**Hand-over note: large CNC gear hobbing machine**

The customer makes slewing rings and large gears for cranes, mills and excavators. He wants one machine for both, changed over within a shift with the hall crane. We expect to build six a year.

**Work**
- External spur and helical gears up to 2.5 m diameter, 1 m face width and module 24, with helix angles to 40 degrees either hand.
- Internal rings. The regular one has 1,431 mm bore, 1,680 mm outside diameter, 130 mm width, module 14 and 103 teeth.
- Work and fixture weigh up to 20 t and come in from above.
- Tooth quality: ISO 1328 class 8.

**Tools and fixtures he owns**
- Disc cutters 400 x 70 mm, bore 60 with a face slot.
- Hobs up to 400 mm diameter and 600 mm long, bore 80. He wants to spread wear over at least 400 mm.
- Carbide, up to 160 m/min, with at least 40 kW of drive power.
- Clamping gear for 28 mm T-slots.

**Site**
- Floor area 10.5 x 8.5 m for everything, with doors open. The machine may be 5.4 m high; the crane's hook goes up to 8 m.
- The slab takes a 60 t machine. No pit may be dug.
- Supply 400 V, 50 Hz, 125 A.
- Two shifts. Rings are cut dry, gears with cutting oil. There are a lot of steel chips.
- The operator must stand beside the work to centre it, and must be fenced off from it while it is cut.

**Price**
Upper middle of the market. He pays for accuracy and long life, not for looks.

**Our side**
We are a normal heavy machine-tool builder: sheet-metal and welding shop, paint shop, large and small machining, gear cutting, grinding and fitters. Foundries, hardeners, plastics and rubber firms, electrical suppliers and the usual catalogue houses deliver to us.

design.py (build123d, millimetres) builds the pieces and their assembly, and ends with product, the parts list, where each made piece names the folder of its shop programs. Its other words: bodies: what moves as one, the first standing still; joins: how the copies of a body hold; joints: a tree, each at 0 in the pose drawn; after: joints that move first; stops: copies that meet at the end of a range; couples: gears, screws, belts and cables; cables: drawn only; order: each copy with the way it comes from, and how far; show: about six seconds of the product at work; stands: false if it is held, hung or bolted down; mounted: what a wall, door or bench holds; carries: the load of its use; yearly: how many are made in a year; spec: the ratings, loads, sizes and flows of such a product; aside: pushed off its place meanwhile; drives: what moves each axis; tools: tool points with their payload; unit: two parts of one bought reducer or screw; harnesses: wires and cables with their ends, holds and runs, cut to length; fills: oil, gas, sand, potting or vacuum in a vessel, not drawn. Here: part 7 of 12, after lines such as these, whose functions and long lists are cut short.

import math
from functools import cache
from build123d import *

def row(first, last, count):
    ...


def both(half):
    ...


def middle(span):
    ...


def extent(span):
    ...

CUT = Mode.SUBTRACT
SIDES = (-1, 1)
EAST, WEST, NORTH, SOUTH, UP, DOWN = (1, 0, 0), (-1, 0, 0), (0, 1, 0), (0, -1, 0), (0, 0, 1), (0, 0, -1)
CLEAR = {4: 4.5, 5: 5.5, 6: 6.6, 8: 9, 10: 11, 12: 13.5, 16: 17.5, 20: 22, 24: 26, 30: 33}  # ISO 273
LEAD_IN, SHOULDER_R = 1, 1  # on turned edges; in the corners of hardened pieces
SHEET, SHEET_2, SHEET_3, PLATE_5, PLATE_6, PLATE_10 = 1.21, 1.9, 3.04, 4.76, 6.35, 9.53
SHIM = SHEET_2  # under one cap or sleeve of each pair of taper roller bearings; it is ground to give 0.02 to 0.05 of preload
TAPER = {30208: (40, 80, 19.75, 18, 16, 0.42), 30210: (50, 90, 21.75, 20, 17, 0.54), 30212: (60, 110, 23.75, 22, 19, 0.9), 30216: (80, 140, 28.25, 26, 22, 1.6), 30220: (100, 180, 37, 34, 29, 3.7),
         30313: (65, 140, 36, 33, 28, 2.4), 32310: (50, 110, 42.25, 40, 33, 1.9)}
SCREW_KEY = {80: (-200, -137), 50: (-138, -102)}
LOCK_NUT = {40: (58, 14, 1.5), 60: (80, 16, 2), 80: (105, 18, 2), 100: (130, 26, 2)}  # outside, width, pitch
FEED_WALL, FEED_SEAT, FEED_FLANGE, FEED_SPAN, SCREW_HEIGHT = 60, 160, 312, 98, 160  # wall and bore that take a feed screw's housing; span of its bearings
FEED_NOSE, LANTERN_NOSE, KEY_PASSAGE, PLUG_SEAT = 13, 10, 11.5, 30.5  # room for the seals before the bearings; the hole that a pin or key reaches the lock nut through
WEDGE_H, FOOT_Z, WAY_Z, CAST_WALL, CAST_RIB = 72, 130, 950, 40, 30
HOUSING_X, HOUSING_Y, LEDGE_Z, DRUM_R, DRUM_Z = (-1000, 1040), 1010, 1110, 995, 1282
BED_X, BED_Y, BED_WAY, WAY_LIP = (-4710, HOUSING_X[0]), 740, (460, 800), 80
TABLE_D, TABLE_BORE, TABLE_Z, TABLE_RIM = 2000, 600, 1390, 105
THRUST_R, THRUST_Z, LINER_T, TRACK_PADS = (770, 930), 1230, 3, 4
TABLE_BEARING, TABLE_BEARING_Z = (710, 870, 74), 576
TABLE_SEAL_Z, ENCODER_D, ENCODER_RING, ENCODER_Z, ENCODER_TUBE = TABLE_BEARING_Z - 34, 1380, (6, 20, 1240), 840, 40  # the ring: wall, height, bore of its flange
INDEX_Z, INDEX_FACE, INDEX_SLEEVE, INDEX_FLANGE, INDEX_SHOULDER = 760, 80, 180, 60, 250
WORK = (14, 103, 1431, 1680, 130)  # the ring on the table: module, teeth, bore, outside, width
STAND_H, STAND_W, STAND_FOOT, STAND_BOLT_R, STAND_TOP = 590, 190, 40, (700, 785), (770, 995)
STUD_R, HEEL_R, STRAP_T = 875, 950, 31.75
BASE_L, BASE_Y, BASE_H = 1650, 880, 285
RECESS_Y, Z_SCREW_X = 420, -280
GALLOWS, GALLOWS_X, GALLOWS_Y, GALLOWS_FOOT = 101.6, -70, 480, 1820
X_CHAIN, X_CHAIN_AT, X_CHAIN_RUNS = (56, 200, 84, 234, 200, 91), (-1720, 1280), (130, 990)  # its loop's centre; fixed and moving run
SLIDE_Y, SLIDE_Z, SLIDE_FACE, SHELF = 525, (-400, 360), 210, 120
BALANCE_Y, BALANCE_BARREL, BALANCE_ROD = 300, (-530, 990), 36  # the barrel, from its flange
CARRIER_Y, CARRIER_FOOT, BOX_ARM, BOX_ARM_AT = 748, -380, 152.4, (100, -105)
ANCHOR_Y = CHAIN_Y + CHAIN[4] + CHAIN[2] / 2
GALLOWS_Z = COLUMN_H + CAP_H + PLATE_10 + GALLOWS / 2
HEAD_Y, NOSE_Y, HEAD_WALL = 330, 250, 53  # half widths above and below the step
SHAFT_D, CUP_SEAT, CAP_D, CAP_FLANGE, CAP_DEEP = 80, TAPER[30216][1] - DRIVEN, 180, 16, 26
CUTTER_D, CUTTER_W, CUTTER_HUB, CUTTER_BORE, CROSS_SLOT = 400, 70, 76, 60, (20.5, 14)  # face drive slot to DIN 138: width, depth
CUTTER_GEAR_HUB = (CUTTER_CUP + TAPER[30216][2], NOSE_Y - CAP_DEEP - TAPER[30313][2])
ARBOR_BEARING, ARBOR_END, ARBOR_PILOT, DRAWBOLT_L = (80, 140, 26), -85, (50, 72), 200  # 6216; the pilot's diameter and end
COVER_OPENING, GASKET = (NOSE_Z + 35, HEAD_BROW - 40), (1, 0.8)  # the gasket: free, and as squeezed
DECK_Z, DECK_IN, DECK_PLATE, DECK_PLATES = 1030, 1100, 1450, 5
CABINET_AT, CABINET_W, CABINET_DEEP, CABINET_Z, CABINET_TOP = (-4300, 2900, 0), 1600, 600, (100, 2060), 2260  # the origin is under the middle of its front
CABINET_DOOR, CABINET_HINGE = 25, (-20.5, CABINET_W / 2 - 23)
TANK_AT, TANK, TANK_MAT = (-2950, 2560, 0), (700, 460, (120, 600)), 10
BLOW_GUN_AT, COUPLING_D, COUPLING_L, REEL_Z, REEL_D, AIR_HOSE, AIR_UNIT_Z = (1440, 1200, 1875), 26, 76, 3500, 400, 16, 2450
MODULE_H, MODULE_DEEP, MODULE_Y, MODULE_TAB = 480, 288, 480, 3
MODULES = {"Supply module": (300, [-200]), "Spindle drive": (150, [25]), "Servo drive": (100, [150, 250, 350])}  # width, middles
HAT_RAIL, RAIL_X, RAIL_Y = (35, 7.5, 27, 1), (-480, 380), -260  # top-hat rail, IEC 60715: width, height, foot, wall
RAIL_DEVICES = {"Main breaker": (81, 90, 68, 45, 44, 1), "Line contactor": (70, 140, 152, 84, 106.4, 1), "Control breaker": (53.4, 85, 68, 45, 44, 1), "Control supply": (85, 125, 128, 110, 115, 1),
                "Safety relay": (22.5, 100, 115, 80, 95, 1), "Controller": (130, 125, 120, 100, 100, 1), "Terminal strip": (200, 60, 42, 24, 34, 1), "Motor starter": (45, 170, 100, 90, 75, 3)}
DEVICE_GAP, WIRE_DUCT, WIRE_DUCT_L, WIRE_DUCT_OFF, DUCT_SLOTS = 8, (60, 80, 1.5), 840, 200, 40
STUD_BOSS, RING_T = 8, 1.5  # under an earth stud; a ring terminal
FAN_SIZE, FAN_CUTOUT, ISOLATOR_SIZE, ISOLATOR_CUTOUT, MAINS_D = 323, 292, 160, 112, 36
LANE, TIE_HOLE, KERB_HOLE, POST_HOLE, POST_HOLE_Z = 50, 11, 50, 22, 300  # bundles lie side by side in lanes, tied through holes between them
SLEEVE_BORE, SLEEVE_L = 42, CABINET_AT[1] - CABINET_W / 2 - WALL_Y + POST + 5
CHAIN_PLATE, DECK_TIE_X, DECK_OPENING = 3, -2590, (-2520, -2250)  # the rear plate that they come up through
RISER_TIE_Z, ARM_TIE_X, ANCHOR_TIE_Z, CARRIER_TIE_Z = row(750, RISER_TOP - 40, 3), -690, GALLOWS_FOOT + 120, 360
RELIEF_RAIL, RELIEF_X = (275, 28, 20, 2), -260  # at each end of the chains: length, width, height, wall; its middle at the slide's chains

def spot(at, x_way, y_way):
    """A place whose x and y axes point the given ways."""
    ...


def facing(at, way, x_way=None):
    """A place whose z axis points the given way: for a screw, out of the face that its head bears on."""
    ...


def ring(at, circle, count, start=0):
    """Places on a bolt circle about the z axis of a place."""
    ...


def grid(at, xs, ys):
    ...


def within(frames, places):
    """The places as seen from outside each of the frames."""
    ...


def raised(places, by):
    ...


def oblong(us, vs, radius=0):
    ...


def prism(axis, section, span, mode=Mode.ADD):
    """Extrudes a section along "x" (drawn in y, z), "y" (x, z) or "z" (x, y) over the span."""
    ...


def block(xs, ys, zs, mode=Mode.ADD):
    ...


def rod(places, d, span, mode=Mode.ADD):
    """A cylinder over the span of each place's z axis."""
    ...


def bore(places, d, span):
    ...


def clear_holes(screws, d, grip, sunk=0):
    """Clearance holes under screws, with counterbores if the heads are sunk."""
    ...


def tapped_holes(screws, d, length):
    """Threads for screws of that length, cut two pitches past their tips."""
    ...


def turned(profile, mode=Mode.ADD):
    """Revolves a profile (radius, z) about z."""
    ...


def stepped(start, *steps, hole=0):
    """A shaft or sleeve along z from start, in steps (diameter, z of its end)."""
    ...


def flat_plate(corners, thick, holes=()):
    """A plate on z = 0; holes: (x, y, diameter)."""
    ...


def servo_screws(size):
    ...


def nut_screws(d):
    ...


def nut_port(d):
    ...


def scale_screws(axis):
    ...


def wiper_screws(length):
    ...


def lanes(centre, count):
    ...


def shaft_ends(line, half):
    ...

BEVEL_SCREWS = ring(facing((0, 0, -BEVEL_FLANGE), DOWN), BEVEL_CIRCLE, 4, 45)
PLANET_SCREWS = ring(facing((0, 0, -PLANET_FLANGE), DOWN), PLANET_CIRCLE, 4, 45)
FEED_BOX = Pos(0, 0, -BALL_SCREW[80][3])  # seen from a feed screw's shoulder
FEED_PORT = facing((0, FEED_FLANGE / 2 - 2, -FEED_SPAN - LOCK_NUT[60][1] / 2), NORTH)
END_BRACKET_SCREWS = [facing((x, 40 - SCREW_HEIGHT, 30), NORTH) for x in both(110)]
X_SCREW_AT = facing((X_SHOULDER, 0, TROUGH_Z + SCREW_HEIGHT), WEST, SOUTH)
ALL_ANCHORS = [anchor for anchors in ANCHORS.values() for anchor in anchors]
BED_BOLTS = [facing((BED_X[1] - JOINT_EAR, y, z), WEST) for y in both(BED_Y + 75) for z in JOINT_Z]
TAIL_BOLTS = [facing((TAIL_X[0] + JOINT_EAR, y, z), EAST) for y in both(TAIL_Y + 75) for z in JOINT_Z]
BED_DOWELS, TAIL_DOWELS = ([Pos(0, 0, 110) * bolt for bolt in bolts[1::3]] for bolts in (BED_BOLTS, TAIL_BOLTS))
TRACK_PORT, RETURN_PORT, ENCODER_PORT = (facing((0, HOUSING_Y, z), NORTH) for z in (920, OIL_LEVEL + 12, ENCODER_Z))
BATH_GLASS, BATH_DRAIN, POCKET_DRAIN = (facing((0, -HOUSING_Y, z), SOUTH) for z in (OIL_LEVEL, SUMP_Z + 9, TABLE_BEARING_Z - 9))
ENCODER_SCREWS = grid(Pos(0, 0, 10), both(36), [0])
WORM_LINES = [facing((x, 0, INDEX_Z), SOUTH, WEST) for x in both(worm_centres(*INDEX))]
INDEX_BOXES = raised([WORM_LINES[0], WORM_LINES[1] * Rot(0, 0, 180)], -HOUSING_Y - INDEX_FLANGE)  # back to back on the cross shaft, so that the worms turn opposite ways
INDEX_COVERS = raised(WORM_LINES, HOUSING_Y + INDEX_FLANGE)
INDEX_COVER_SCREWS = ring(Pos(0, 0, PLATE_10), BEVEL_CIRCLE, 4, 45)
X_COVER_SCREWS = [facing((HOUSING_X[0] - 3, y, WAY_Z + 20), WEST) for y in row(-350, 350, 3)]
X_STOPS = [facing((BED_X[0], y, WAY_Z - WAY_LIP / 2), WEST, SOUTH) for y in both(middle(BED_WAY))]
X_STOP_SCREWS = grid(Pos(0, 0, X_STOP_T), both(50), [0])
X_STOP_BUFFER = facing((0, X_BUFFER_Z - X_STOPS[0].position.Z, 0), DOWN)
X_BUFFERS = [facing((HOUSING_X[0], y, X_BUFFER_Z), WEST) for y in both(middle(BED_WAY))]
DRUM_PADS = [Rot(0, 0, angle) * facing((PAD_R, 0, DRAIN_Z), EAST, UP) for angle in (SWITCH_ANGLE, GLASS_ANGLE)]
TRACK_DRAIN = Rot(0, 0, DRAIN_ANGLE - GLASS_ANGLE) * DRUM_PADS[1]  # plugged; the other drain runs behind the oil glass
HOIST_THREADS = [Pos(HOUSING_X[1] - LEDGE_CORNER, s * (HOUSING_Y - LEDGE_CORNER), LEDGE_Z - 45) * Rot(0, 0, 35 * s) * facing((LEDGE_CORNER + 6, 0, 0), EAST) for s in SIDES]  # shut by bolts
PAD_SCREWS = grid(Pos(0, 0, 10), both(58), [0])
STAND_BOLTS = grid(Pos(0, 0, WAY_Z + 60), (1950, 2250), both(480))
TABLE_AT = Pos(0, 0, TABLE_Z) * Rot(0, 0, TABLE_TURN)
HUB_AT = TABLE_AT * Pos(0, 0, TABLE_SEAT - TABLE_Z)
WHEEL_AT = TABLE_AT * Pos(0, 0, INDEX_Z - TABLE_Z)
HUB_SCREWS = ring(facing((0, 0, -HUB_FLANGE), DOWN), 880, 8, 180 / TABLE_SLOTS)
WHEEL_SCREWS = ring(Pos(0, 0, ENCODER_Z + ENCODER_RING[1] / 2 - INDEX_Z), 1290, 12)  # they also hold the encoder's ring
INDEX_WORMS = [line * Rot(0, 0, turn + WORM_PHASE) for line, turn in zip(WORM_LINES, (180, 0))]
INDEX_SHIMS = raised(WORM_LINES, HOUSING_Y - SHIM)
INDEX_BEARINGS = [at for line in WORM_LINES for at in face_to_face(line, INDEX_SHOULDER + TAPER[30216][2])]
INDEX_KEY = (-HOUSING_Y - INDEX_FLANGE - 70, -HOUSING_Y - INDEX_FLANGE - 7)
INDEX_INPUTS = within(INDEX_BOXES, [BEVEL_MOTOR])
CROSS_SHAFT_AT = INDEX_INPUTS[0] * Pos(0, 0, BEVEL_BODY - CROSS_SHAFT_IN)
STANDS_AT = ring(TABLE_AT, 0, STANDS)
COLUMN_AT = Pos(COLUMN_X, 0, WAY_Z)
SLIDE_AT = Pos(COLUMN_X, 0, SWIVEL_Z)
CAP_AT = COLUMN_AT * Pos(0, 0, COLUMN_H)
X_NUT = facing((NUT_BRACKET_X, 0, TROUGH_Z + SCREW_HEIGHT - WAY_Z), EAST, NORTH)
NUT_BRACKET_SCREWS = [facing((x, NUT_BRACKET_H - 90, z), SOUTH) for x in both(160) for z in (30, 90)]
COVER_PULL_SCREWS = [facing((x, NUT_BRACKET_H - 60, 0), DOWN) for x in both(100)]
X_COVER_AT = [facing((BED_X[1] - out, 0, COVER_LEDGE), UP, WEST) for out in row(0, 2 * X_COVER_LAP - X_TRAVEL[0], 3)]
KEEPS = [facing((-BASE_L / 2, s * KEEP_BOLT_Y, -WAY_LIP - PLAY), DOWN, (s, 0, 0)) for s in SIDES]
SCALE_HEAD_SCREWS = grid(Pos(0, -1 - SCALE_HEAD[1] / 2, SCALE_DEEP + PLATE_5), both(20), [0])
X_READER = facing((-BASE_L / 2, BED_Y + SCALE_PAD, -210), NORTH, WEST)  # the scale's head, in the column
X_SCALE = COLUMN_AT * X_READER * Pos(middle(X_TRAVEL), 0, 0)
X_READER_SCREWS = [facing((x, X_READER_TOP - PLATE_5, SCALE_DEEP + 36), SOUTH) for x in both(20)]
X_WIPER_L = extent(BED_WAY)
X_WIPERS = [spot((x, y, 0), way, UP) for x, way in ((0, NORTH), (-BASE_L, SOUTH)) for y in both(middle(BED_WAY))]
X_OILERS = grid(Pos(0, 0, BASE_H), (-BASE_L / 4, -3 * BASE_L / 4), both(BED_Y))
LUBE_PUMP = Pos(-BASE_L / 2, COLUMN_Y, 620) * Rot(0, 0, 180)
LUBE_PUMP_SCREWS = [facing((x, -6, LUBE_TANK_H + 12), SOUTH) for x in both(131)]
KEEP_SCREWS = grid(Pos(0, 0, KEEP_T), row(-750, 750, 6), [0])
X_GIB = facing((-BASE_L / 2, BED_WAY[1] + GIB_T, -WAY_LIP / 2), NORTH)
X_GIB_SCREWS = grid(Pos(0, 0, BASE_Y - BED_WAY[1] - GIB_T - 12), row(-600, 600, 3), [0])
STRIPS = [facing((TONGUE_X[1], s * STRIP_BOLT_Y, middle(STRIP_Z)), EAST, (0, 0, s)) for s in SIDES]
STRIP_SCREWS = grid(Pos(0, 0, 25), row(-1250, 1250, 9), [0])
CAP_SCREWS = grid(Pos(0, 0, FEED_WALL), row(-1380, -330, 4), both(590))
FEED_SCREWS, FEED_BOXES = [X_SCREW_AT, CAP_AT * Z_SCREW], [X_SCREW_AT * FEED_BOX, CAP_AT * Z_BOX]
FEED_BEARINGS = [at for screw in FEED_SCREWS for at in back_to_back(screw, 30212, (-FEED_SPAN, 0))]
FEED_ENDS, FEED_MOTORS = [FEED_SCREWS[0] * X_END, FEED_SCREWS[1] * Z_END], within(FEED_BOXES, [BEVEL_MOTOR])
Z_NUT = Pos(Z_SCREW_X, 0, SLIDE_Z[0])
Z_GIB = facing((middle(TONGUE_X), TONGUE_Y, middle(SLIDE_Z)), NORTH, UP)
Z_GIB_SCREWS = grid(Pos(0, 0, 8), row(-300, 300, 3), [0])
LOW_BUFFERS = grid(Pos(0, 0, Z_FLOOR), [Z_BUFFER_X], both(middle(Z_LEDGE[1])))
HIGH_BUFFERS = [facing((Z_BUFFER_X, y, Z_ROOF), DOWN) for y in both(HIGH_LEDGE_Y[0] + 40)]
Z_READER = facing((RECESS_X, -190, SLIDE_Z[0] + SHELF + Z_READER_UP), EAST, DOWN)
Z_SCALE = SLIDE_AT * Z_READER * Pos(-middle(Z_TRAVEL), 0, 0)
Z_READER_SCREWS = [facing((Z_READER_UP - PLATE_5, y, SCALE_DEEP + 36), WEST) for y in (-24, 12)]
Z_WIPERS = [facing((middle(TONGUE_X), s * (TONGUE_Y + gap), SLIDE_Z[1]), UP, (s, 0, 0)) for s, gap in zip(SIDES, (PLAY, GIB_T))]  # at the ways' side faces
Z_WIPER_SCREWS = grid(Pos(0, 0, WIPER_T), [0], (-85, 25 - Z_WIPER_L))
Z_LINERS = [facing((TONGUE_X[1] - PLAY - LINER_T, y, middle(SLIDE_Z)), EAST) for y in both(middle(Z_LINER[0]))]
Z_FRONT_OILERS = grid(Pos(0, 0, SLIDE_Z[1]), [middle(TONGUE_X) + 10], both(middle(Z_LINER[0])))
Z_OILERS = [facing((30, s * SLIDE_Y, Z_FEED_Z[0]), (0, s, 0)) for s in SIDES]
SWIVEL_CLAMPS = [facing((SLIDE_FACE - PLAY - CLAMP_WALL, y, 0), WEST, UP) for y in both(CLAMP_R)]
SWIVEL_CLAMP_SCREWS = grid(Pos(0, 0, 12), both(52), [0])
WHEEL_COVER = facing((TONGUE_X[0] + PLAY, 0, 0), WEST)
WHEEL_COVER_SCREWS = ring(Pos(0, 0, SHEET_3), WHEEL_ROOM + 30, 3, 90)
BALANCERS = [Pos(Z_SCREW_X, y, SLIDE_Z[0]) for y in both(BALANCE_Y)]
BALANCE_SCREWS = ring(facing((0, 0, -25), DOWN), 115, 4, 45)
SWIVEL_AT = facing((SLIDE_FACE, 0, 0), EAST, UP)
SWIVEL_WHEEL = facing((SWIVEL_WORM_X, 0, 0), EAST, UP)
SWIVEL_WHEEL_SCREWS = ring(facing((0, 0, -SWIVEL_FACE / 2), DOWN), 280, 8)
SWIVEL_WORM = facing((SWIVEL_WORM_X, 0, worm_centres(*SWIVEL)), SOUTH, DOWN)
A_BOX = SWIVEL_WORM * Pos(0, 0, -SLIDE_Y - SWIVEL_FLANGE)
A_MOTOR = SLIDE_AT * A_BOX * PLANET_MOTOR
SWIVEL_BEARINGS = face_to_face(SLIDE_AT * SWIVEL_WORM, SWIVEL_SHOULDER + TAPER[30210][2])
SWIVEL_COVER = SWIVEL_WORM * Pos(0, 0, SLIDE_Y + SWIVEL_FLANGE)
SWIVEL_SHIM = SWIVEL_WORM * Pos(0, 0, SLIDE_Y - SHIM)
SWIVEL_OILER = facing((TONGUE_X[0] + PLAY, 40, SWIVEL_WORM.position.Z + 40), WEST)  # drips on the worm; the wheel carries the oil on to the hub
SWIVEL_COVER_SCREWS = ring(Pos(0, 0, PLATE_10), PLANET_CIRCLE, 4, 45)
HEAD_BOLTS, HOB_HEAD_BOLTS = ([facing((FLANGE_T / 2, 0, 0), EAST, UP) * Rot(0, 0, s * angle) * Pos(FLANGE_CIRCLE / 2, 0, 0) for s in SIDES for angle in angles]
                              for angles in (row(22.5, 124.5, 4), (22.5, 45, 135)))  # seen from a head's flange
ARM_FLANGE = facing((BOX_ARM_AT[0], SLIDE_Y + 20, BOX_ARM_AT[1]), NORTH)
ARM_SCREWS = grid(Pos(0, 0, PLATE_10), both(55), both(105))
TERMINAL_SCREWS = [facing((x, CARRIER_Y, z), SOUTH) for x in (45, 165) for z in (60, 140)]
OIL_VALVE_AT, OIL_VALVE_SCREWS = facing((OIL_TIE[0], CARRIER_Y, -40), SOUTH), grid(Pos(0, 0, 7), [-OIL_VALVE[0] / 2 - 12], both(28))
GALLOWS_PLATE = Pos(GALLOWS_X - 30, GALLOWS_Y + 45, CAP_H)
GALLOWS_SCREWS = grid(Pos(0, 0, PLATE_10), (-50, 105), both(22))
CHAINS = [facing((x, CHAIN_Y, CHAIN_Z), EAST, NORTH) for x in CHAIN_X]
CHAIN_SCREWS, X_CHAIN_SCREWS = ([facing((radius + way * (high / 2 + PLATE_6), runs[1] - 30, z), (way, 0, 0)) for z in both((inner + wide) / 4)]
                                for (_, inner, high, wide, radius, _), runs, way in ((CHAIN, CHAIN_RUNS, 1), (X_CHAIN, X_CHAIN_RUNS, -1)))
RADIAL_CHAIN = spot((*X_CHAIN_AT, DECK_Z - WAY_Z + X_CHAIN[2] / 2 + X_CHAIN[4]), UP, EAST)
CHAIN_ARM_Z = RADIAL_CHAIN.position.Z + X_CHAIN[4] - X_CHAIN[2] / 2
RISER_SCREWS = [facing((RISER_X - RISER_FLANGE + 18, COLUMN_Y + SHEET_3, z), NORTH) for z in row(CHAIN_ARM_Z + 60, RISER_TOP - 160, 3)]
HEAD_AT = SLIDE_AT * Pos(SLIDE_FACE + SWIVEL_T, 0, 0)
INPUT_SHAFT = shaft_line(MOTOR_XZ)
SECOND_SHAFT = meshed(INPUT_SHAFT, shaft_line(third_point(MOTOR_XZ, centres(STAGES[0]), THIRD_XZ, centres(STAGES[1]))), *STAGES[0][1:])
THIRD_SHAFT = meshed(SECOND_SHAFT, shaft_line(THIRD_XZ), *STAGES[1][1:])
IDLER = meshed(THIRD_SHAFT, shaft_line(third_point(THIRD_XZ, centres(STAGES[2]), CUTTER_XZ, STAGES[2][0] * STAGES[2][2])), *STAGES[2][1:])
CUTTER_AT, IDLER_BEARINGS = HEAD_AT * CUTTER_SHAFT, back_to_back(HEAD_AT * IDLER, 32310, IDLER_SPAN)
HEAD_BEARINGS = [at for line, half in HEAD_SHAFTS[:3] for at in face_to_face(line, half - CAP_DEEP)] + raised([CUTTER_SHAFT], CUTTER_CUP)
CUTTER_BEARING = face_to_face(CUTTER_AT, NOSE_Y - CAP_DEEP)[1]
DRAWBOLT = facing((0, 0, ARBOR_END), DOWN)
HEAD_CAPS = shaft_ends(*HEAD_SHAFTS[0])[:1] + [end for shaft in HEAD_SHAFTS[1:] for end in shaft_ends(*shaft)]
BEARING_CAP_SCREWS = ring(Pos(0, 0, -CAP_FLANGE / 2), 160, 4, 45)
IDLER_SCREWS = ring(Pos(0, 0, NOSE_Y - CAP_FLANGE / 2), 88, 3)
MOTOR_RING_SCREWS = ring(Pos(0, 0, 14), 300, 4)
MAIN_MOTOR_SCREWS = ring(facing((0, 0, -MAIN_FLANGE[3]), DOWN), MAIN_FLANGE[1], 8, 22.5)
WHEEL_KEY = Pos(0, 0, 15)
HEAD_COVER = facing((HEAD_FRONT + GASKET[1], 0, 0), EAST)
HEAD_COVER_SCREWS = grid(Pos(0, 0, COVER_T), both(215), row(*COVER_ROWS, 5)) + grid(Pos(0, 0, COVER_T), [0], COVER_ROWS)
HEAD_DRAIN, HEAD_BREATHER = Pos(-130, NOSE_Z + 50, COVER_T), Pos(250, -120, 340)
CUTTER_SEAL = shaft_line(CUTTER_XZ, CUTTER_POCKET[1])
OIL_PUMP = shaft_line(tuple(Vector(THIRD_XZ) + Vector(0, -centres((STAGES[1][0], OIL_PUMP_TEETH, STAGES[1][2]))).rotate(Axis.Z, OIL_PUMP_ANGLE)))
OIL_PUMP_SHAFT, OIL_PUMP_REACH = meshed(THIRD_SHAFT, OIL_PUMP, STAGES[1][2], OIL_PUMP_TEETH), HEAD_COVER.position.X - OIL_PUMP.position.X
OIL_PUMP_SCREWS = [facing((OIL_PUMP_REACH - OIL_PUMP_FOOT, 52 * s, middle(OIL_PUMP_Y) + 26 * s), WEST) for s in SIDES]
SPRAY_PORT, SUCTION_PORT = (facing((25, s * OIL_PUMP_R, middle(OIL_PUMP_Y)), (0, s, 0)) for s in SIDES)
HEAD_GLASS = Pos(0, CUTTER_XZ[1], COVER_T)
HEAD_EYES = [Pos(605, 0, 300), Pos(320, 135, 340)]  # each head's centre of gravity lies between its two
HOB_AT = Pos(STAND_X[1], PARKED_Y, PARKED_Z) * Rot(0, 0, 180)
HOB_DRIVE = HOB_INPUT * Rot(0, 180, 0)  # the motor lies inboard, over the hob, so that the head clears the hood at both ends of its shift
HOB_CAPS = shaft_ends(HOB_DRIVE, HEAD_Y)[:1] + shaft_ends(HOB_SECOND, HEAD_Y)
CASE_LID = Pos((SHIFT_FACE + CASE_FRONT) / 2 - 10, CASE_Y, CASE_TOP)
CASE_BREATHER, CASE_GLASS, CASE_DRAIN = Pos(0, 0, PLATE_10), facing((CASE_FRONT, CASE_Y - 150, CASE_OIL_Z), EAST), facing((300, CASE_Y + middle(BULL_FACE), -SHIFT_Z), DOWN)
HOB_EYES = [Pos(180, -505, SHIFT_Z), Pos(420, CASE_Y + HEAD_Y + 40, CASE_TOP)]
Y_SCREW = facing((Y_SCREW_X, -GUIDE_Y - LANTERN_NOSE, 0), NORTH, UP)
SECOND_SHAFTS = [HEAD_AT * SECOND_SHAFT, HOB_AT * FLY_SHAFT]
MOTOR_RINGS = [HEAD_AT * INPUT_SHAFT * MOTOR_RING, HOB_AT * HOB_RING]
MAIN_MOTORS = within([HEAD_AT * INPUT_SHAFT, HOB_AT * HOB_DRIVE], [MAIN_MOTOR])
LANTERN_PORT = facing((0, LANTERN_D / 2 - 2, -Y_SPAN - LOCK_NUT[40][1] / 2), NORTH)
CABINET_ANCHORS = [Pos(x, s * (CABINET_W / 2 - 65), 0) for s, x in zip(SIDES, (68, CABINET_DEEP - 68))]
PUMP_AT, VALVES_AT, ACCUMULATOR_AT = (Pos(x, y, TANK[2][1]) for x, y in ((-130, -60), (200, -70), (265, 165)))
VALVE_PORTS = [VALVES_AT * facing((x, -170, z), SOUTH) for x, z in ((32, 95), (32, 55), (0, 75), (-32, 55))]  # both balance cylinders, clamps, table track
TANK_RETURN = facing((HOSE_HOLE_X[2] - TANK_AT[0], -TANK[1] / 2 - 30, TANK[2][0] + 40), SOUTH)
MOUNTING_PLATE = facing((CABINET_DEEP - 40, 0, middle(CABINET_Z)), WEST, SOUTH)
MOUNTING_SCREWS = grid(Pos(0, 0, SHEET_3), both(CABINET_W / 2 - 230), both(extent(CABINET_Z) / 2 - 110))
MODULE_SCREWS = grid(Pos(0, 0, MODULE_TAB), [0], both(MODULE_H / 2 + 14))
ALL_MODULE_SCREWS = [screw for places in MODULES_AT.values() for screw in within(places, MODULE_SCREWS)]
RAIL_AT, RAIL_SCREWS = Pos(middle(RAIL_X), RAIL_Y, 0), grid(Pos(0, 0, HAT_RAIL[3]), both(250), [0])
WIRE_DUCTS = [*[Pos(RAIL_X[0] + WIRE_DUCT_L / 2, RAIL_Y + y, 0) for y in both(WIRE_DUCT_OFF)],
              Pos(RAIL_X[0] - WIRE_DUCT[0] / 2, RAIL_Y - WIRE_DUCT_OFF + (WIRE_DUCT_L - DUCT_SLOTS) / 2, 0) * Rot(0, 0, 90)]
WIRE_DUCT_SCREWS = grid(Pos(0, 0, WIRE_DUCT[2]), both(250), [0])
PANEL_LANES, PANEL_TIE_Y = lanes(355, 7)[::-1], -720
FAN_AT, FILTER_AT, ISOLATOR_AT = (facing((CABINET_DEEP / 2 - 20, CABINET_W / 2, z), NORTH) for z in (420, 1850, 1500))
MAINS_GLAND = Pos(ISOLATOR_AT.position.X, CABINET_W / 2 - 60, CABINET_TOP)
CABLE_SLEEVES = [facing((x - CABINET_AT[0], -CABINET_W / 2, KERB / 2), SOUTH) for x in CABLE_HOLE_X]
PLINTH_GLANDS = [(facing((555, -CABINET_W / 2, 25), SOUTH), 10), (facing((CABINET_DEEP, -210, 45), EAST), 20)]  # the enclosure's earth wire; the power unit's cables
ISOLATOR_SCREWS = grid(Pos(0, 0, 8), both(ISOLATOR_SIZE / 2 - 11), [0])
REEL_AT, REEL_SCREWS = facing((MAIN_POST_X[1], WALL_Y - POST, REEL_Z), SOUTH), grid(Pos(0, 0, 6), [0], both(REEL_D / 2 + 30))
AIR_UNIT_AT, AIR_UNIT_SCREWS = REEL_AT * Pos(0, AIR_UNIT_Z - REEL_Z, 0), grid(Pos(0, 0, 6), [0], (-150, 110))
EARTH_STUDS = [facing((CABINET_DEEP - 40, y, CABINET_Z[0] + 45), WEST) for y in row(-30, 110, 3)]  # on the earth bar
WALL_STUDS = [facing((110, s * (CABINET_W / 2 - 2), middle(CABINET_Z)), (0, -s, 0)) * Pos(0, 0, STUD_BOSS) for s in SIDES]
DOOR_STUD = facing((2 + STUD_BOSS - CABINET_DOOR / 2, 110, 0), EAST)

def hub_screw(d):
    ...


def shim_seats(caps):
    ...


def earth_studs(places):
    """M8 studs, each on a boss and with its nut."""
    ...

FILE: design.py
def make_cabinet():
    half, (x, y), (low, high) = CABINET_W / 2, CABINET_HINGE, CABINET_Z
    with BuildPart() as cabinet:
        block((0, CABINET_DEEP), both(half), (0, CABINET_TOP))
        block((2, CABINET_DEEP - 2), both(half - 2), (low, high - 10), CUT)
        block((2, CABINET_DEEP - 2), both(half - 2), (high + 10, CABINET_TOP - 2), CUT)  # cable room
        block((30, CABINET_DEEP - 30), both(half - 30), (2, CABINET_TOP - 2), CUT)
        block((0, 2), both(half - 40), (low + 40, high - 40), CUT)
        with BuildPart(mode=CUT):
            block((0, CABINET_DEEP), both(half), (high - 3, high + 3))  # seam
            block((0, CABINET_DEEP - 5), both(half - 5), (high - 3, high + 3), CUT)
        for s in SIDES:
            for z, way in ((low, 1), (high, -1)):  # hinge lugs with their pins and stops
                block((x - 45, 0), (s * (y - 15), s * half), (z - 10 * way, z))
                rod(Pos(x, s * y, z), 10, (0, 25 * way))
                block((x - 45, x - 25), (s * (y + CABINET_DOOR / 2), s * half), (z, z + 25 * way))
        for z in (low + 2, high - 12):
            block((x + CABINET_DOOR / 2, 0), both(half - 80), (z, z + 10))  # seals
        with Locations(*CABINET_ANCHORS):
            block(both(40), both(40), (0, PLATE_10))
        bore(CABINET_ANCHORS, CLEAR[12], (0, PLATE_10))
        with Locations(*CABLE_SLEEVES):  # the plinth is closed: each bundle leaves it through a sleeve that also lines the kerb, and is sealed in with a split plug
            turned([(SLEEVE_BORE / 2, 0), (KERB_HOLE / 2 - 1, 0), (KERB_HOLE / 2 - 1, SLEEVE_L, 1), (SLEEVE_BORE / 2, SLEEVE_L, 1.5)])
        bore(CABLE_SLEEVES, SLEEVE_BORE, (0, -30))
        for gland, d in PLINTH_GLANDS:
            rod(gland, d + 14, (0, 12))
            bore(gland, d, (-30, 12))
        for place, size in ((FAN_AT, FAN_CUTOUT), (FILTER_AT, FAN_CUTOUT), (ISOLATOR_AT, ISOLATOR_CUTOUT)):
            with Locations(place):
                Box(size, size, 6, mode=CUT)
        with Locations(EARTH_STUDS[1] * Pos(0, 0, -STUD_BOSS)):  # earth bar
            block(both(130), both(15), (-5, 0))
            rod(grid(Pos(), both(115), [0]), 20, (-5, STUD_BOSS - 39))
        earth_studs(EARTH_STUDS + WALL_STUDS)
        rod(MAINS_GLAND, 64, (-1, 45))
        bore(MAINS_GLAND, MAINS_D, (-2, 45))
        rod(within(ISOLATOR_AT, ISOLATOR_SCREWS), 10, (-9, -22))  # rivet nuts
        tapped_holes(within(ISOLATOR_AT, ISOLATOR_SCREWS), 6, 20)
        rod(within(MOUNTING_PLATE, MOUNTING_SCREWS), 24, (-SHEET_3, -SHEET_3 - 39))
        tapped_holes(within(MOUNTING_PLATE, MOUNTING_SCREWS), 8, 16)
    return cabinet.part


def make_cabinet_door():
    half, edge = extent(CABINET_Z) / 2 - 0.1, CABINET_HINGE[1] - 2
    with BuildPart() as door:
        block(both(CABINET_DOOR / 2), (-15, edge), both(half))
        block((2 - CABINET_DOOR / 2, CABINET_DOOR), (15, edge - 15), both(half - 15), CUT)
        prism("x", oblong((edge - 70, edge - 36), both(110), 8), (-CABINET_DOOR / 2, -CABINET_DOOR / 2 - 20))  # lock
        for s in SIDES:
            bore(Pos(), 10.1, (s * half, s * (half - 30)))
        earth_studs([DOOR_STUD])
    return door.part


def make_mounting_plate():
    screws = ((MOUNTING_SCREWS, CLEAR[8]), (ALL_MODULE_SCREWS, 6), (within(RAIL_AT, RAIL_SCREWS) + within(WIRE_DUCTS, WIRE_DUCT_SCREWS), 6))
    holes = [(screw.position.X, screw.position.Y, d) for places, d in screws for screw in places] + [(x, PANEL_TIE_Y, TIE_HOLE) for x in lanes(PANEL_LANES[3], 8)]
    return flat_plate(oblong(both(CABINET_W / 2 - 200), both(extent(CABINET_Z) / 2 - 80), 8), SHEET_3, holes)


def make_drive_module(name):
    half, top = MODULES[name][0] / 2, MODULE_H / 2
    with BuildPart() as module:
        block(both(half), both(top), (0, MODULE_DEEP))
        block(both(half - 5), both(top + 26), (0, MODULE_TAB))
        clear_holes(MODULE_SCREWS, 6, MODULE_TAB)
        block(both(half), (-top + 20, -top + 110), (MODULE_DEEP, MODULE_DEEP + 14))  # cover of the DC link's bars and the bus, which run from module to module
        block(both(20), (-80, top - 20), (MODULE_DEEP, MODULE_DEEP + 5))  # control card
        with Locations(*[(0, y, z) for y in both(top) for z in row(12, 48, 4)]):
            Box(2 * half - 16, 20, 6, mode=CUT)  # air through the heat sink
    return module.part


def make_device_rail():
    wide, high, foot, wall = HAT_RAIL
    side = [(foot / 2, 0), (foot / 2, high - wall), (wide / 2, high - wall), (wide / 2, high), (foot / 2 - wall, high), (foot / 2 - wall, wall)]
    with BuildPart() as rail:
        prism("x", side + [(-y, z) for y, z in side[::-1]], both(extent(RAIL_X) / 2))
        clear_holes(RAIL_SCREWS, 6, wall)
    return rail.part


def make_rail_device(name):
    """Its back lies on the rail's face, at z = 0."""
    wide, high, deep, nose, shoulder, _ = RAIL_DEVICES[name]
    ways = round(wide / 8) if name in ("Terminal strip", "Controller") else 3
    with BuildPart() as unit:
        block(both(wide / 2), both(high / 2), (-5.5, shoulder))
        block(both(wide / 2), both(nose / 2), (0, deep))
        block(both(wide), both(16), (-5.5, 0), CUT)
        block(both(wide), both(HAT_RAIL[0] / 2), (-HAT_RAIL[3], 0), CUT)  # clip
        bore(grid(Pos(0, 0, shoulder), row(*both((wide - wide / ways) / 2), ways), both((high + nose) / 4)), min(5, wide / ways - 2), (0, -8))  # terminal screws
    return unit.part


@cache
def make_wire_duct():
    wide, high, wall = WIRE_DUCT
    with BuildPart() as duct:  # without its lid
        block(both(WIRE_DUCT_L / 2), both(wide / 2), (0, high))
        block(both(WIRE_DUCT_L / 2), both(wide / 2 - wall), (wall, high), CUT)
        with GridLocations(DUCT_SLOTS, 0, WIRE_DUCT_L // DUCT_SLOTS, 1):
            block(both(14), both(wide), (8, high), CUT)  # every second finger is broken out
        clear_holes(WIRE_DUCT_SCREWS, 6, wall)
    return duct.part


def make_filter(deep):
    """A louvred filter that clips into a wall; a deep one has a fan behind it."""
    with BuildPart() as unit:
        prism("z", oblong(both(FAN_SIZE / 2), both(FAN_SIZE / 2), 8), (0, 22))
        block(both(FAN_CUTOUT / 2), both(FAN_CUTOUT / 2), (-25, 0))
        rod(Pos(), FAN_CUTOUT - 22, (0, -deep))
        bore(Pos(), FAN_CUTOUT - 30, (12, -deep))
        with GridLocations(0, 24, 1, 12):
            block(both(FAN_CUTOUT / 2), both(7), (12, 22), CUT)
        if deep > 25:
            rod(Pos(), 100, (-40, -deep))
            with PolarLocations(0, 3):
                block(both(FAN_CUTOUT / 2 - 13), both(5), (12 - deep, -deep))
    return unit.part


def make_main_switch():
    with BuildPart() as switch:
        prism("z", oblong(both(ISOLATOR_SIZE / 2), both(ISOLATOR_SIZE / 2), 8), (0, 8))
        block(both(ISOLATOR_CUTOUT / 2 - 1), both(ISOLATOR_CUTOUT / 2 - 1), (-110, 0))
        rod(Pos(), 90, (0, 26))
        prism("z", oblong(both(11), both(60), 10), (26, 60))
        bore(facing((0, 42, 44), EAST), 9, both(11))  # for a padlock
        clear_holes(ISOLATOR_SCREWS, 6, 8)
    return switch.part


def make_tank_mat():
    return flat_plate(oblong(both(TANK[0] / 2), both(TANK[1] / 2)), TANK_MAT)


def make_power_unit():
    long, wide, (low, high) = TANK
    with BuildPart() as pump:
        stepped(-400, (28, -230), (90, -110), (149, 0), (250, 14), (160, 90), (200, 350), (225, 440))  # suction pipe, pumps, bell housing, motor
        rod(ring(Pos(0, 0, 14), 215, 4, 45), 16, (0, 10))
        with PolarLocations(105, 20):
            block(both(10), both(2.5), (130, 340))
        block((-165, -90), both(55), (170, 290))
    with BuildPart() as valves:
        block(both(50), both(140), (0, 120))
        with Locations(*grid(Pos(), [0], row(-85, 85, 3))):
            block(both(40), both(23), (120, 240))
            rod(facing((0, 0, 215), EAST), 44, both(105))
        for y in both(128):
            block((36, 50), (y - 12, y + 12), (120, 480))
        prism("x", oblong(both(150), (335, 560), 6), (50, 150))  # terminal box
    with BuildPart() as power_unit:
        prism("z", oblong(both(long / 2), both(wide / 2), 15), (low, high))
        prism("z", oblong(both(long / 2 + 15), both(wide / 2 + 15), 15), (high - 8, high))
        with GridLocations(long - 90, wide - 90, 2, 2):
            block(both(25), both(25), (TANK_MAT, low))
        prism("x", oblong(both(18), (high - 220, high - 70), 15), (0, long / 2 + 14))  # level gauge
        rod(Pos(-280, 160, high), 70, (0, 60))  # filler and breather
        prism("z", oblong(both(long / 2 - 3), both(wide / 2 - 3), 12), (low + 3, high - 8), CUT)
        bore(Pos(-280, 160, high), 12, (-10, 60))
        add([PUMP_AT * pump.part, VALVES_AT * valves.part])
        rod(VALVE_PORTS, 24, (0, -30))
        rod(TANK_RETURN, 41, (0, -30))
        with Locations(ACCUMULATOR_AT):
            turned([(0, 0), (30, 0), (30, 50), (72, 50, 40), (72, 560, 55), (14, 560), (14, 610), (0, 610)])
    return power_unit.part


# ---- Air
def make_air_unit():
    with BuildPart() as unit:
        prism("z", oblong(both(25), (-165, 125), 6), (0, 6))
        block(both(20), both(20), (6, 106))
        rod(facing((0, 0, 30), EAST), 30, (20, 48))  # lockable shut-off valve
        with Locations(facing((0, 0, 84), NORTH)):
            turned([(0, -128), (6, -128), (6, -115), (19, -115, 12), (19, 34), (15, 34), (15, 78, 4), (0, 78)])  # drain, filter bowl, regulator
        rod(Pos(), 40, (106, 128))  # gauge
        clear_holes(AIR_UNIT_SCREWS, 8, 6)
    return unit.part


def make_hose_reel():
    with BuildPart() as reel:
        block(both(25), both(REEL_D / 2 + 50), (0, 6))
        block(both(25), both(40), (0, REEL_D / 2))
        prism("x", oblong(both(REEL_D / 2), (40, 40 + REEL_D), REEL_D / 2 - 10), (-25, 125))
        clear_holes(REEL_SCREWS, 8, 6)
    return reel.part


def make_hose_stop():
    """A ribbed rubber sleeve over the gun's coupling."""
    with BuildPart() as stop:
        stepped(0, (40, COUPLING_L), hole=0.94 * COUPLING_D)
        with Locations(*[(0, 0, z) for z in row(10, 58, 5)]):
            turned(oblong((15, 24), (0, 8), 3))
    return stop.part


def make_blow_gun():
    with BuildPart() as gun:
        stepped(-30, (COUPLING_D, COUPLING_L))
        prism("y", [(-14, -30), (14, -30), (14, -125, 10), (44, -160), (30, -172), (-14, -135, 15)], both(11))
        prism("y", [(14, -105), (30, -45), (24, -43), (10, -95)], both(7))  # trigger
    return gun.part


# ---- Where the copies of each piece stand
PLACES = {
    # Beds and table housing
    "Table housing": [Pos()],
    "Column bed": [Pos()],
    "Tail bed": [Pos()],
    "Levelling wedge": raised(ALL_ANCHORS, -FOOT_Z),
    "Foundation bolt": ALL_ANCHORS,
    "Bed dowel": raised(BED_DOWELS + TAIL_DOWELS, -90),
    "Feed coupling": [TRACK_PORT],
    "Return coupling": [RETURN_PORT],
    "Bed bolt": BED_BOLTS + TAIL_BOLTS,
    "Reference switch": DRUM_PADS[:1],
    "Oil glass": DRUM_PADS[1:],
    "Blanking bolt": HOIST_THREADS,
    "Pad screw": within(DRUM_PADS, PAD_SCREWS),
    # Table and its drive
    "Table": [TABLE_AT],
    "Track liner": ring(TABLE_AT * Pos(0, 0, THRUST_Z - TABLE_Z), 0, TRACK_PADS),
    "Wheel hub": [HUB_AT],
    "Hub screw": within(HUB_AT, HUB_SCREWS),
    "Index wheel": [WHEEL_AT],
    "Index wheel screw": within(WHEEL_AT, WHEEL_SCREWS),
    "Table bearing outer": [Pos(0, 0, TABLE_BEARING_Z)],
    "Table bearing inner": [Pos(0, 0, TABLE_BEARING_Z)],
    "Table seal": [Pos(0, 0, TABLE_SEAL_Z)],
    "Encoder ring": [WHEEL_AT * Pos(0, 0, ENCODER_Z - INDEX_Z)],
    "Encoder head": [ENCODER_PORT],
    "Encoder screw": within(ENCODER_PORT, ENCODER_SCREWS),
    "Index worm": INDEX_WORMS,
    "Index bearing cup": INDEX_BEARINGS,
    "Index bearing cone": INDEX_BEARINGS,
    "Index sleeve": [end for line in WORM_LINES for end in shaft_ends(line, HOUSING_Y)],
    "Index shim": INDEX_SHIMS,
    "Worm seal": raised(INDEX_BOXES, 2),
    "Index sleeve cover": INDEX_COVERS,
    "Index cover screw": within(INDEX_COVERS, INDEX_COVER_SCREWS),
    "Index worm key": raised(INDEX_WORMS, INDEX_KEY[0] - SCREW_KEY[80][0]),
    "Index gearbox": INDEX_BOXES,
    "Index gearbox output": raised(INDEX_WORMS, -HOUSING_Y - INDEX_FLANGE),
    "Index gearbox input": INDEX_INPUTS,
    "Index gearbox clamp screw": within(INDEX_INPUTS, [hub_screw(42)]),
    "Index gearbox screw": within(INDEX_BOXES, BEVEL_SCREWS),
    "Cross shaft": [CROSS_SHAFT_AT],
    "C motor": INDEX_INPUTS[:1],
    "C motor shaft": INDEX_INPUTS[:1],
    "C motor screw": within(INDEX_INPUTS[0], servo_screws("feed")),
    # Fixture and work
    "Fixture stand": STANDS_AT,
    "Table T-nut": within(STANDS_AT, grid(Pos(), STAND_BOLT_R, [0])),
    "Stand bolt": within(STANDS_AT, grid(Pos(0, 0, STAND_FOOT), STAND_BOLT_R, [0])),
    "Clamp bolt": within(STANDS_AT, [Pos(STUD_R, 0, STAND_H)]),
    "Clamp heel": within(STANDS_AT, [Pos(HEEL_R, 0, STAND_H)]),
    "Clamp strap": within(STANDS_AT, [Pos(STUD_R, 0, STAND_H + WORK[4])]),
    "Clamp nut": within(STANDS_AT, [Pos(STUD_R, 0, STAND_H + WORK[4] + STRAP_T)]),
    "Work ring": [Pos(0, 0, TABLE_Z + STAND_H) * Rot(0, 0, 180)],
    # Column and radial feed
    "Column": [COLUMN_AT],
    "Way liner": grid(COLUMN_AT, [-BASE_L / 2], both(middle(BED_WAY))),
    "Keep plate": within(COLUMN_AT, KEEPS),
    "Keep plate screw": within(COLUMN_AT, within(KEEPS, KEEP_SCREWS)),
    "Column gib": [COLUMN_AT * X_GIB],
    "Column gib screw": within(COLUMN_AT * X_GIB, X_GIB_SCREWS),
    "X nut bracket": [COLUMN_AT * X_NUT],
    "X nut bracket screw": within(COLUMN_AT * X_NUT, NUT_BRACKET_SCREWS),
    "X screw": [X_SCREW_AT],
    "X nut": [COLUMN_AT * X_NUT],
    "X nut screw": within(COLUMN_AT * X_NUT, nut_screws(80)),
    "Feed bearing housing": FEED_SCREWS,
    "Feed bearing cup": FEED_BEARINGS,
    "Feed bearing cone": FEED_BEARINGS,
    "Feed lock nut": raised(FEED_SCREWS, -FEED_SPAN - LOCK_NUT[60][1]),
    "Feed screw seal": within(FEED_SCREWS, [facing((0, 0, FEED_NOSE - LEAD_IN), DOWN)]),
    "Grease plug": [*within(FEED_SCREWS, [FEED_PORT]), HOB_AT * Y_SCREW * LANTERN_PORT],
    "Feed screw key": FEED_SCREWS,
    "Feed gearbox": FEED_BOXES,
    "Feed gearbox output": within(FEED_SCREWS, [FEED_BOX]),
    "Feed gearbox input": FEED_MOTORS,
    "Feed gearbox clamp screw": within(FEED_MOTORS, [hub_screw(42)]),
    "Feed gearbox screw": within(FEED_BOXES, BEVEL_SCREWS),
    "Screw end bracket": FEED_ENDS,
    "End bracket screw": within(FEED_ENDS, END_BRACKET_SCREWS),
    "End bearing outer": FEED_ENDS,
    "End bearing inner": FEED_ENDS,
    "X motor": FEED_MOTORS[:1],
    "X motor shaft": FEED_MOTORS[:1],
    "X motor screw": within(FEED_MOTORS[0], servo_screws("feed")),
    "X stop plate": X_STOPS,
    "X stop screw": within(X_STOPS, X_STOP_SCREWS),
    "X buffer": X_BUFFERS + within(X_STOPS, [X_STOP_BUFFER]),
    "X cover fixed box": X_COVER_AT[:1],
    "X cover middle box": X_COVER_AT[1:2],
    "X cover moving box": X_COVER_AT[2:],
    "X cover screw": X_COVER_SCREWS,
    "X cover pull screw": within(COLUMN_AT * X_NUT, COVER_PULL_SCREWS),
    "X wiper": within(COLUMN_AT, X_WIPERS),
    "X wiper screw": within(COLUMN_AT, within(X_WIPERS, wiper_screws(X_WIPER_L))),
    "X scale": [X_SCALE],
    "X scale screw": within(X_SCALE, scale_screws("x")),
    "X scale head": [COLUMN_AT * X_READER],
    "X scale bracket": [COLUMN_AT * X_READER],
    "X scale bracket screw": within(COLUMN_AT * X_READER, X_READER_SCREWS),
    "X scale head screw": within(COLUMN_AT * X_READER, SCALE_HEAD_SCREWS),
    "X metering unit": within(COLUMN_AT, [*X_OILERS, X_NUT * nut_port(80)]),
    "Lube pump": [COLUMN_AT * LUBE_PUMP],
    "Lube pump screw": within(COLUMN_AT * LUBE_PUMP, LUBE_PUMP_SCREWS),
    # Vertical slide and swivel
    "Vertical slide": [SLIDE_AT],
    "Slide gib": [SLIDE_AT * Z_GIB],
    "Slide gib screw": within(SLIDE_AT * Z_GIB, Z_GIB_SCREWS),
    "Way strip": within(COLUMN_AT, STRIPS),
    "Way strip screw": within(COLUMN_AT, within(STRIPS, STRIP_SCREWS)),
    "Column cap": [CAP_AT],
    "Column cap screw": within(CAP_AT, CAP_SCREWS),
    "Z screw": FEED_SCREWS[1:],
    "Z nut": [SLIDE_AT * Z_NUT],
    "Z nut screw": within(SLIDE_AT * Z_NUT, nut_screws(80)),
    "Z motor": FEED_MOTORS[1:],
    "Z motor shaft": FEED_MOTORS[1:],
    "Z motor screw": within(FEED_MOTORS[1], servo_screws("brake")),
    "Z buffer": within(COLUMN_AT, HIGH_BUFFERS + LOW_BUFFERS),
    "Balance cylinder": within(SLIDE_AT, BALANCERS),
    "Balance rod": grid(CAP_AT, [Z_SCREW_X], both(BALANCE_Y)),
    "Balance rod nut": grid(CAP_AT * Pos(0, 0, FEED_WALL), [Z_SCREW_X], both(BALANCE_Y)),
    "Balance screw": within(SLIDE_AT, within(BALANCERS, BALANCE_SCREWS)),
    "Swivel plate": [SLIDE_AT * SWIVEL_AT],
    "Swivel wheel": [SLIDE_AT * SWIVEL_WHEEL],
    "Swivel wheel screw": within(SLIDE_AT * SWIVEL_WHEEL, SWIVEL_WHEEL_SCREWS),
    "Swivel worm": [SLIDE_AT * SWIVEL_WORM],
    "Swivel bearing cup": SWIVEL_BEARINGS,
    "Swivel bearing cone": SWIVEL_BEARINGS,
    "Swivel sleeve": shaft_ends(SLIDE_AT * SWIVEL_WORM, SLIDE_Y),
    "Swivel shim": [SLIDE_AT * SWIVEL_SHIM],
    "Swivel sleeve cover": [SLIDE_AT * SWIVEL_COVER],
    "Swivel cover screw": within(SLIDE_AT * SWIVEL_COVER, SWIVEL_COVER_SCREWS),
    "A gearbox": [SLIDE_AT * A_BOX],
    "A gearbox shaft": [SLIDE_AT * A_BOX],
    "A gearbox hub": [A_MOTOR],
    "A gearbox clamp screw": [A_MOTOR * hub_screw(24)],
    "A gearbox screw": within(SLIDE_AT * A_BOX, PLANET_SCREWS),
    "A motor": [A_MOTOR],
    "A motor shaft": [A_MOTOR],
    "A motor screw": within(A_MOTOR, servo_screws("small")),
    "Swivel clamp": within(SLIDE_AT, SWIVEL_CLAMPS),
    "Swivel clamp screw": within(SLIDE_AT, within(SWIVEL_CLAMPS, SWIVEL_CLAMP_SCREWS)),
    "Swivel wheel cover": [SLIDE_AT * WHEEL_COVER],
    "Wheel cover screw": within(SLIDE_AT * WHEEL_COVER, WHEEL_COVER_SCREWS),

    "Slide liner": within(SLIDE_AT, Z_LINERS),
    "Z wiper": within(SLIDE_AT, Z_WIPERS),
    "Z wiper screw": within(SLIDE_AT, within(Z_WIPERS, Z_WIPER_SCREWS)),
    "Z scale": [Z_SCALE],
    "Z scale screw": within(Z_SCALE, scale_screws("z")),
    "Z scale head": [SLIDE_AT * Z_READER],
    "Z scale bracket": [SLIDE_AT * Z_READER],
    "Z scale bracket screw": within(SLIDE_AT * Z_READER, Z_READER_SCREWS),
    "Z scale head screw": within(SLIDE_AT * Z_READER, SCALE_HEAD_SCREWS),
    "Z metering unit": within(SLIDE_AT, [*Z_OILERS, SWIVEL_OILER, Z_NUT * nut_port(80), *Z_FRONT_OILERS]),
    "Arm flange": [SLIDE_AT * ARM_FLANGE],
    "Arm flange screw": within(SLIDE_AT * ARM_FLANGE, ARM_SCREWS),
    "Box arm": [SLIDE_AT * spot((BOX_ARM_AT[0], (ARM_FLANGE.position.Y + PLATE_10 + CARRIER_Y) / 2, BOX_ARM_AT[1]), NORTH, UP)],
    "Chain carrier": [SLIDE_AT],
    "Terminal box": [SLIDE_AT],
    "Terminal box screw": within(SLIDE_AT, TERMINAL_SCREWS),
    "Oil valve": [SLIDE_AT * OIL_VALVE_AT],
    "Oil valve screw": within(SLIDE_AT * OIL_VALVE_AT, OIL_VALVE_SCREWS),
    "Gallows plate": [CAP_AT * GALLOWS_PLATE],
    "Gallows screw": within(CAP_AT * GALLOWS_PLATE, GALLOWS_SCREWS),
    "Gallows beam": [COLUMN_AT * spot((GALLOWS_X, (GALLOWS_Y + ANCHOR_Y - GALLOWS / 2) / 2, GALLOWS_Z), NORTH, UP)],
    "Gallows post": [COLUMN_AT * spot((GALLOWS_X, ANCHOR_Y - GALLOWS / 2, (GALLOWS_FOOT + GALLOWS_Z) / 2), UP, NORTH)],
    "Chain anchor": [COLUMN_AT],
    "Drag chain": within(COLUMN_AT, CHAINS),
    "Drag chain screw": within(COLUMN_AT, within(CHAINS, CHAIN_SCREWS)),
    "Cable riser": [COLUMN_AT],
    "Cable riser screw": within(COLUMN_AT, RISER_SCREWS),
    "Chain arm": [COLUMN_AT * Pos(0, 0, CHAIN_ARM_Z - PLATE_6)],
    "Relief rail": [COLUMN_AT * facing((RELIEF_X, ANCHOR_Y, ANCHOR_TIE_Z), SOUTH, EAST), SLIDE_AT * facing((RELIEF_X, CARRIER_Y + PLATE_10, CARRIER_TIE_Z), NORTH, EAST),
                    COLUMN_AT * facing((ARM_TIE_X, X_CHAIN_AT[1], CHAIN_ARM_Z), UP, NORTH), facing((DECK_TIE_X, X_CHAIN_AT[1], DECK_Z), UP, NORTH)],
    "Radial drag chain": [COLUMN_AT * RADIAL_CHAIN],
    "Radial chain screw": within(COLUMN_AT * RADIAL_CHAIN, X_CHAIN_SCREWS),
    # Internal milling head, and the pieces that both heads have
    "Internal head": [HEAD_AT],
    "Head bolt": within(HEAD_AT, HEAD_BOLTS),
    "Input shaft": [HEAD_AT * INPUT_SHAFT, HOB_AT * HOB_DRIVE],
    "Second shaft": SECOND_SHAFTS,
    "Second wheel": SECOND_SHAFTS,
    "Second spacer": [HEAD_AT * SECOND_SHAFT * Pos(0, 0, CUTTER_HUB)],
    "Third shaft": [HEAD_AT * THIRD_SHAFT],
    "Third wheel": [HEAD_AT * THIRD_SHAFT],
    "Third spacer": [HEAD_AT * THIRD_SHAFT * Pos(0, 0, -CUTTER_HUB)],
    "Third pinion": [HEAD_AT * THIRD_SHAFT],
    "Idler": [HEAD_AT * IDLER],
    "Idler bearing cup": IDLER_BEARINGS,
    "Idler bearing cone": IDLER_BEARINGS,
    "Idler pin": [HEAD_AT * IDLER],
    "Idler shim": [HEAD_AT * IDLER * Pos(0, 0, NOSE_Y - CAP_FLANGE - SHIM)],
    "Idler pin screw": within(HEAD_AT * IDLER, IDLER_SCREWS),
    "Cutter spindle": [CUTTER_AT],
    "Spindle gear": [CUTTER_AT],
    "Cutter bearing cup": [CUTTER_BEARING],
    "Cutter bearing cone": [CUTTER_BEARING],
    "Cutter lock nut": raised([CUTTER_AT], CUTTER_GEAR_HUB[1] + TAPER[30313][3]),
    "Cutter arbor": [CUTTER_AT],
    "Arbor bearing outer": raised([CUTTER_AT], ARBOR_END),
    "Arbor bearing inner": raised([CUTTER_AT], ARBOR_END),
    "Cutter drawbolt": [CUTTER_AT * DRAWBOLT],
    "Gashing cutter": [CUTTER_AT],
    "Gear key": within(SECOND_SHAFTS, [WHEEL_KEY]),
    "Head bearing cup": within(HEAD_AT, HEAD_BEARINGS),
    "Head bearing cone": within(HEAD_AT, HEAD_BEARINGS),
    "Bearing cap": within(HEAD_AT, HEAD_CAPS) + within(HOB_AT, HOB_CAPS),
    "Cap shim": within(HEAD_AT, shim_seats(HEAD_CAPS)) + within(HOB_AT, shim_seats(HOB_CAPS)),
    "Head cap screw": within(HEAD_AT, within(HEAD_CAPS, BEARING_CAP_SCREWS)),
    "Motor ring": MOTOR_RINGS,
    "Motor ring screw": within(MOTOR_RINGS, MOTOR_RING_SCREWS),
    "Main motor": MAIN_MOTORS,
    "Main motor shaft": within(MAIN_MOTORS, [Rot(0, 0, 180)]),
    "Main motor screw": within(MAIN_MOTORS, MAIN_MOTOR_SCREWS),
    "Head cover": [HEAD_AT * HEAD_COVER],
    "Cover gasket": [HEAD_AT * HEAD_COVER * Pos(0, 0, -GASKET[1])],
    "Head cover screw": within(HEAD_AT * HEAD_COVER, HEAD_COVER_SCREWS),
    "Oil pump": [HEAD_AT * OIL_PUMP],
    "Oil pump screw": within(HEAD_AT * OIL_PUMP, OIL_PUMP_SCREWS),
    "Oil pump shaft": [HEAD_AT * OIL_PUMP_SHAFT],
    "Pump pinion": [HEAD_AT * OIL_PUMP_SHAFT],
    "Suction pipe": [HEAD_AT * OIL_PUMP * SUCTION_PORT],
    "Spray lance": [HEAD_AT * OIL_PUMP * SPRAY_PORT],
    "Sight glass": [HEAD_AT * HEAD_COVER * HEAD_GLASS, HOB_AT * CASE_GLASS, BATH_GLASS],
    "Cutter seal": [HEAD_AT * CUTTER_SEAL],
    "Input seal": within(MOTOR_RINGS, [facing((0, 0, 10), DOWN)]),
    "Breather": [HEAD_AT * HEAD_BREATHER, HOB_AT * CASE_LID * CASE_BREATHER],
    "Drain plug": [HEAD_AT * HEAD_COVER * HEAD_DRAIN, HOB_AT * CASE_DRAIN, TRACK_DRAIN, BATH_DRAIN, POCKET_DRAIN],
    "Head eye bolt": within(HEAD_AT, HEAD_EYES) + within(HOB_AT, HOB_EYES),
    # Hob head on its stand
    "Head stand": [Pos()],
    "Head stand bolt": STAND_BOLTS,
    "Tail cover inner box": [Pos()],
    "Tail cover outer box": [Pos()],
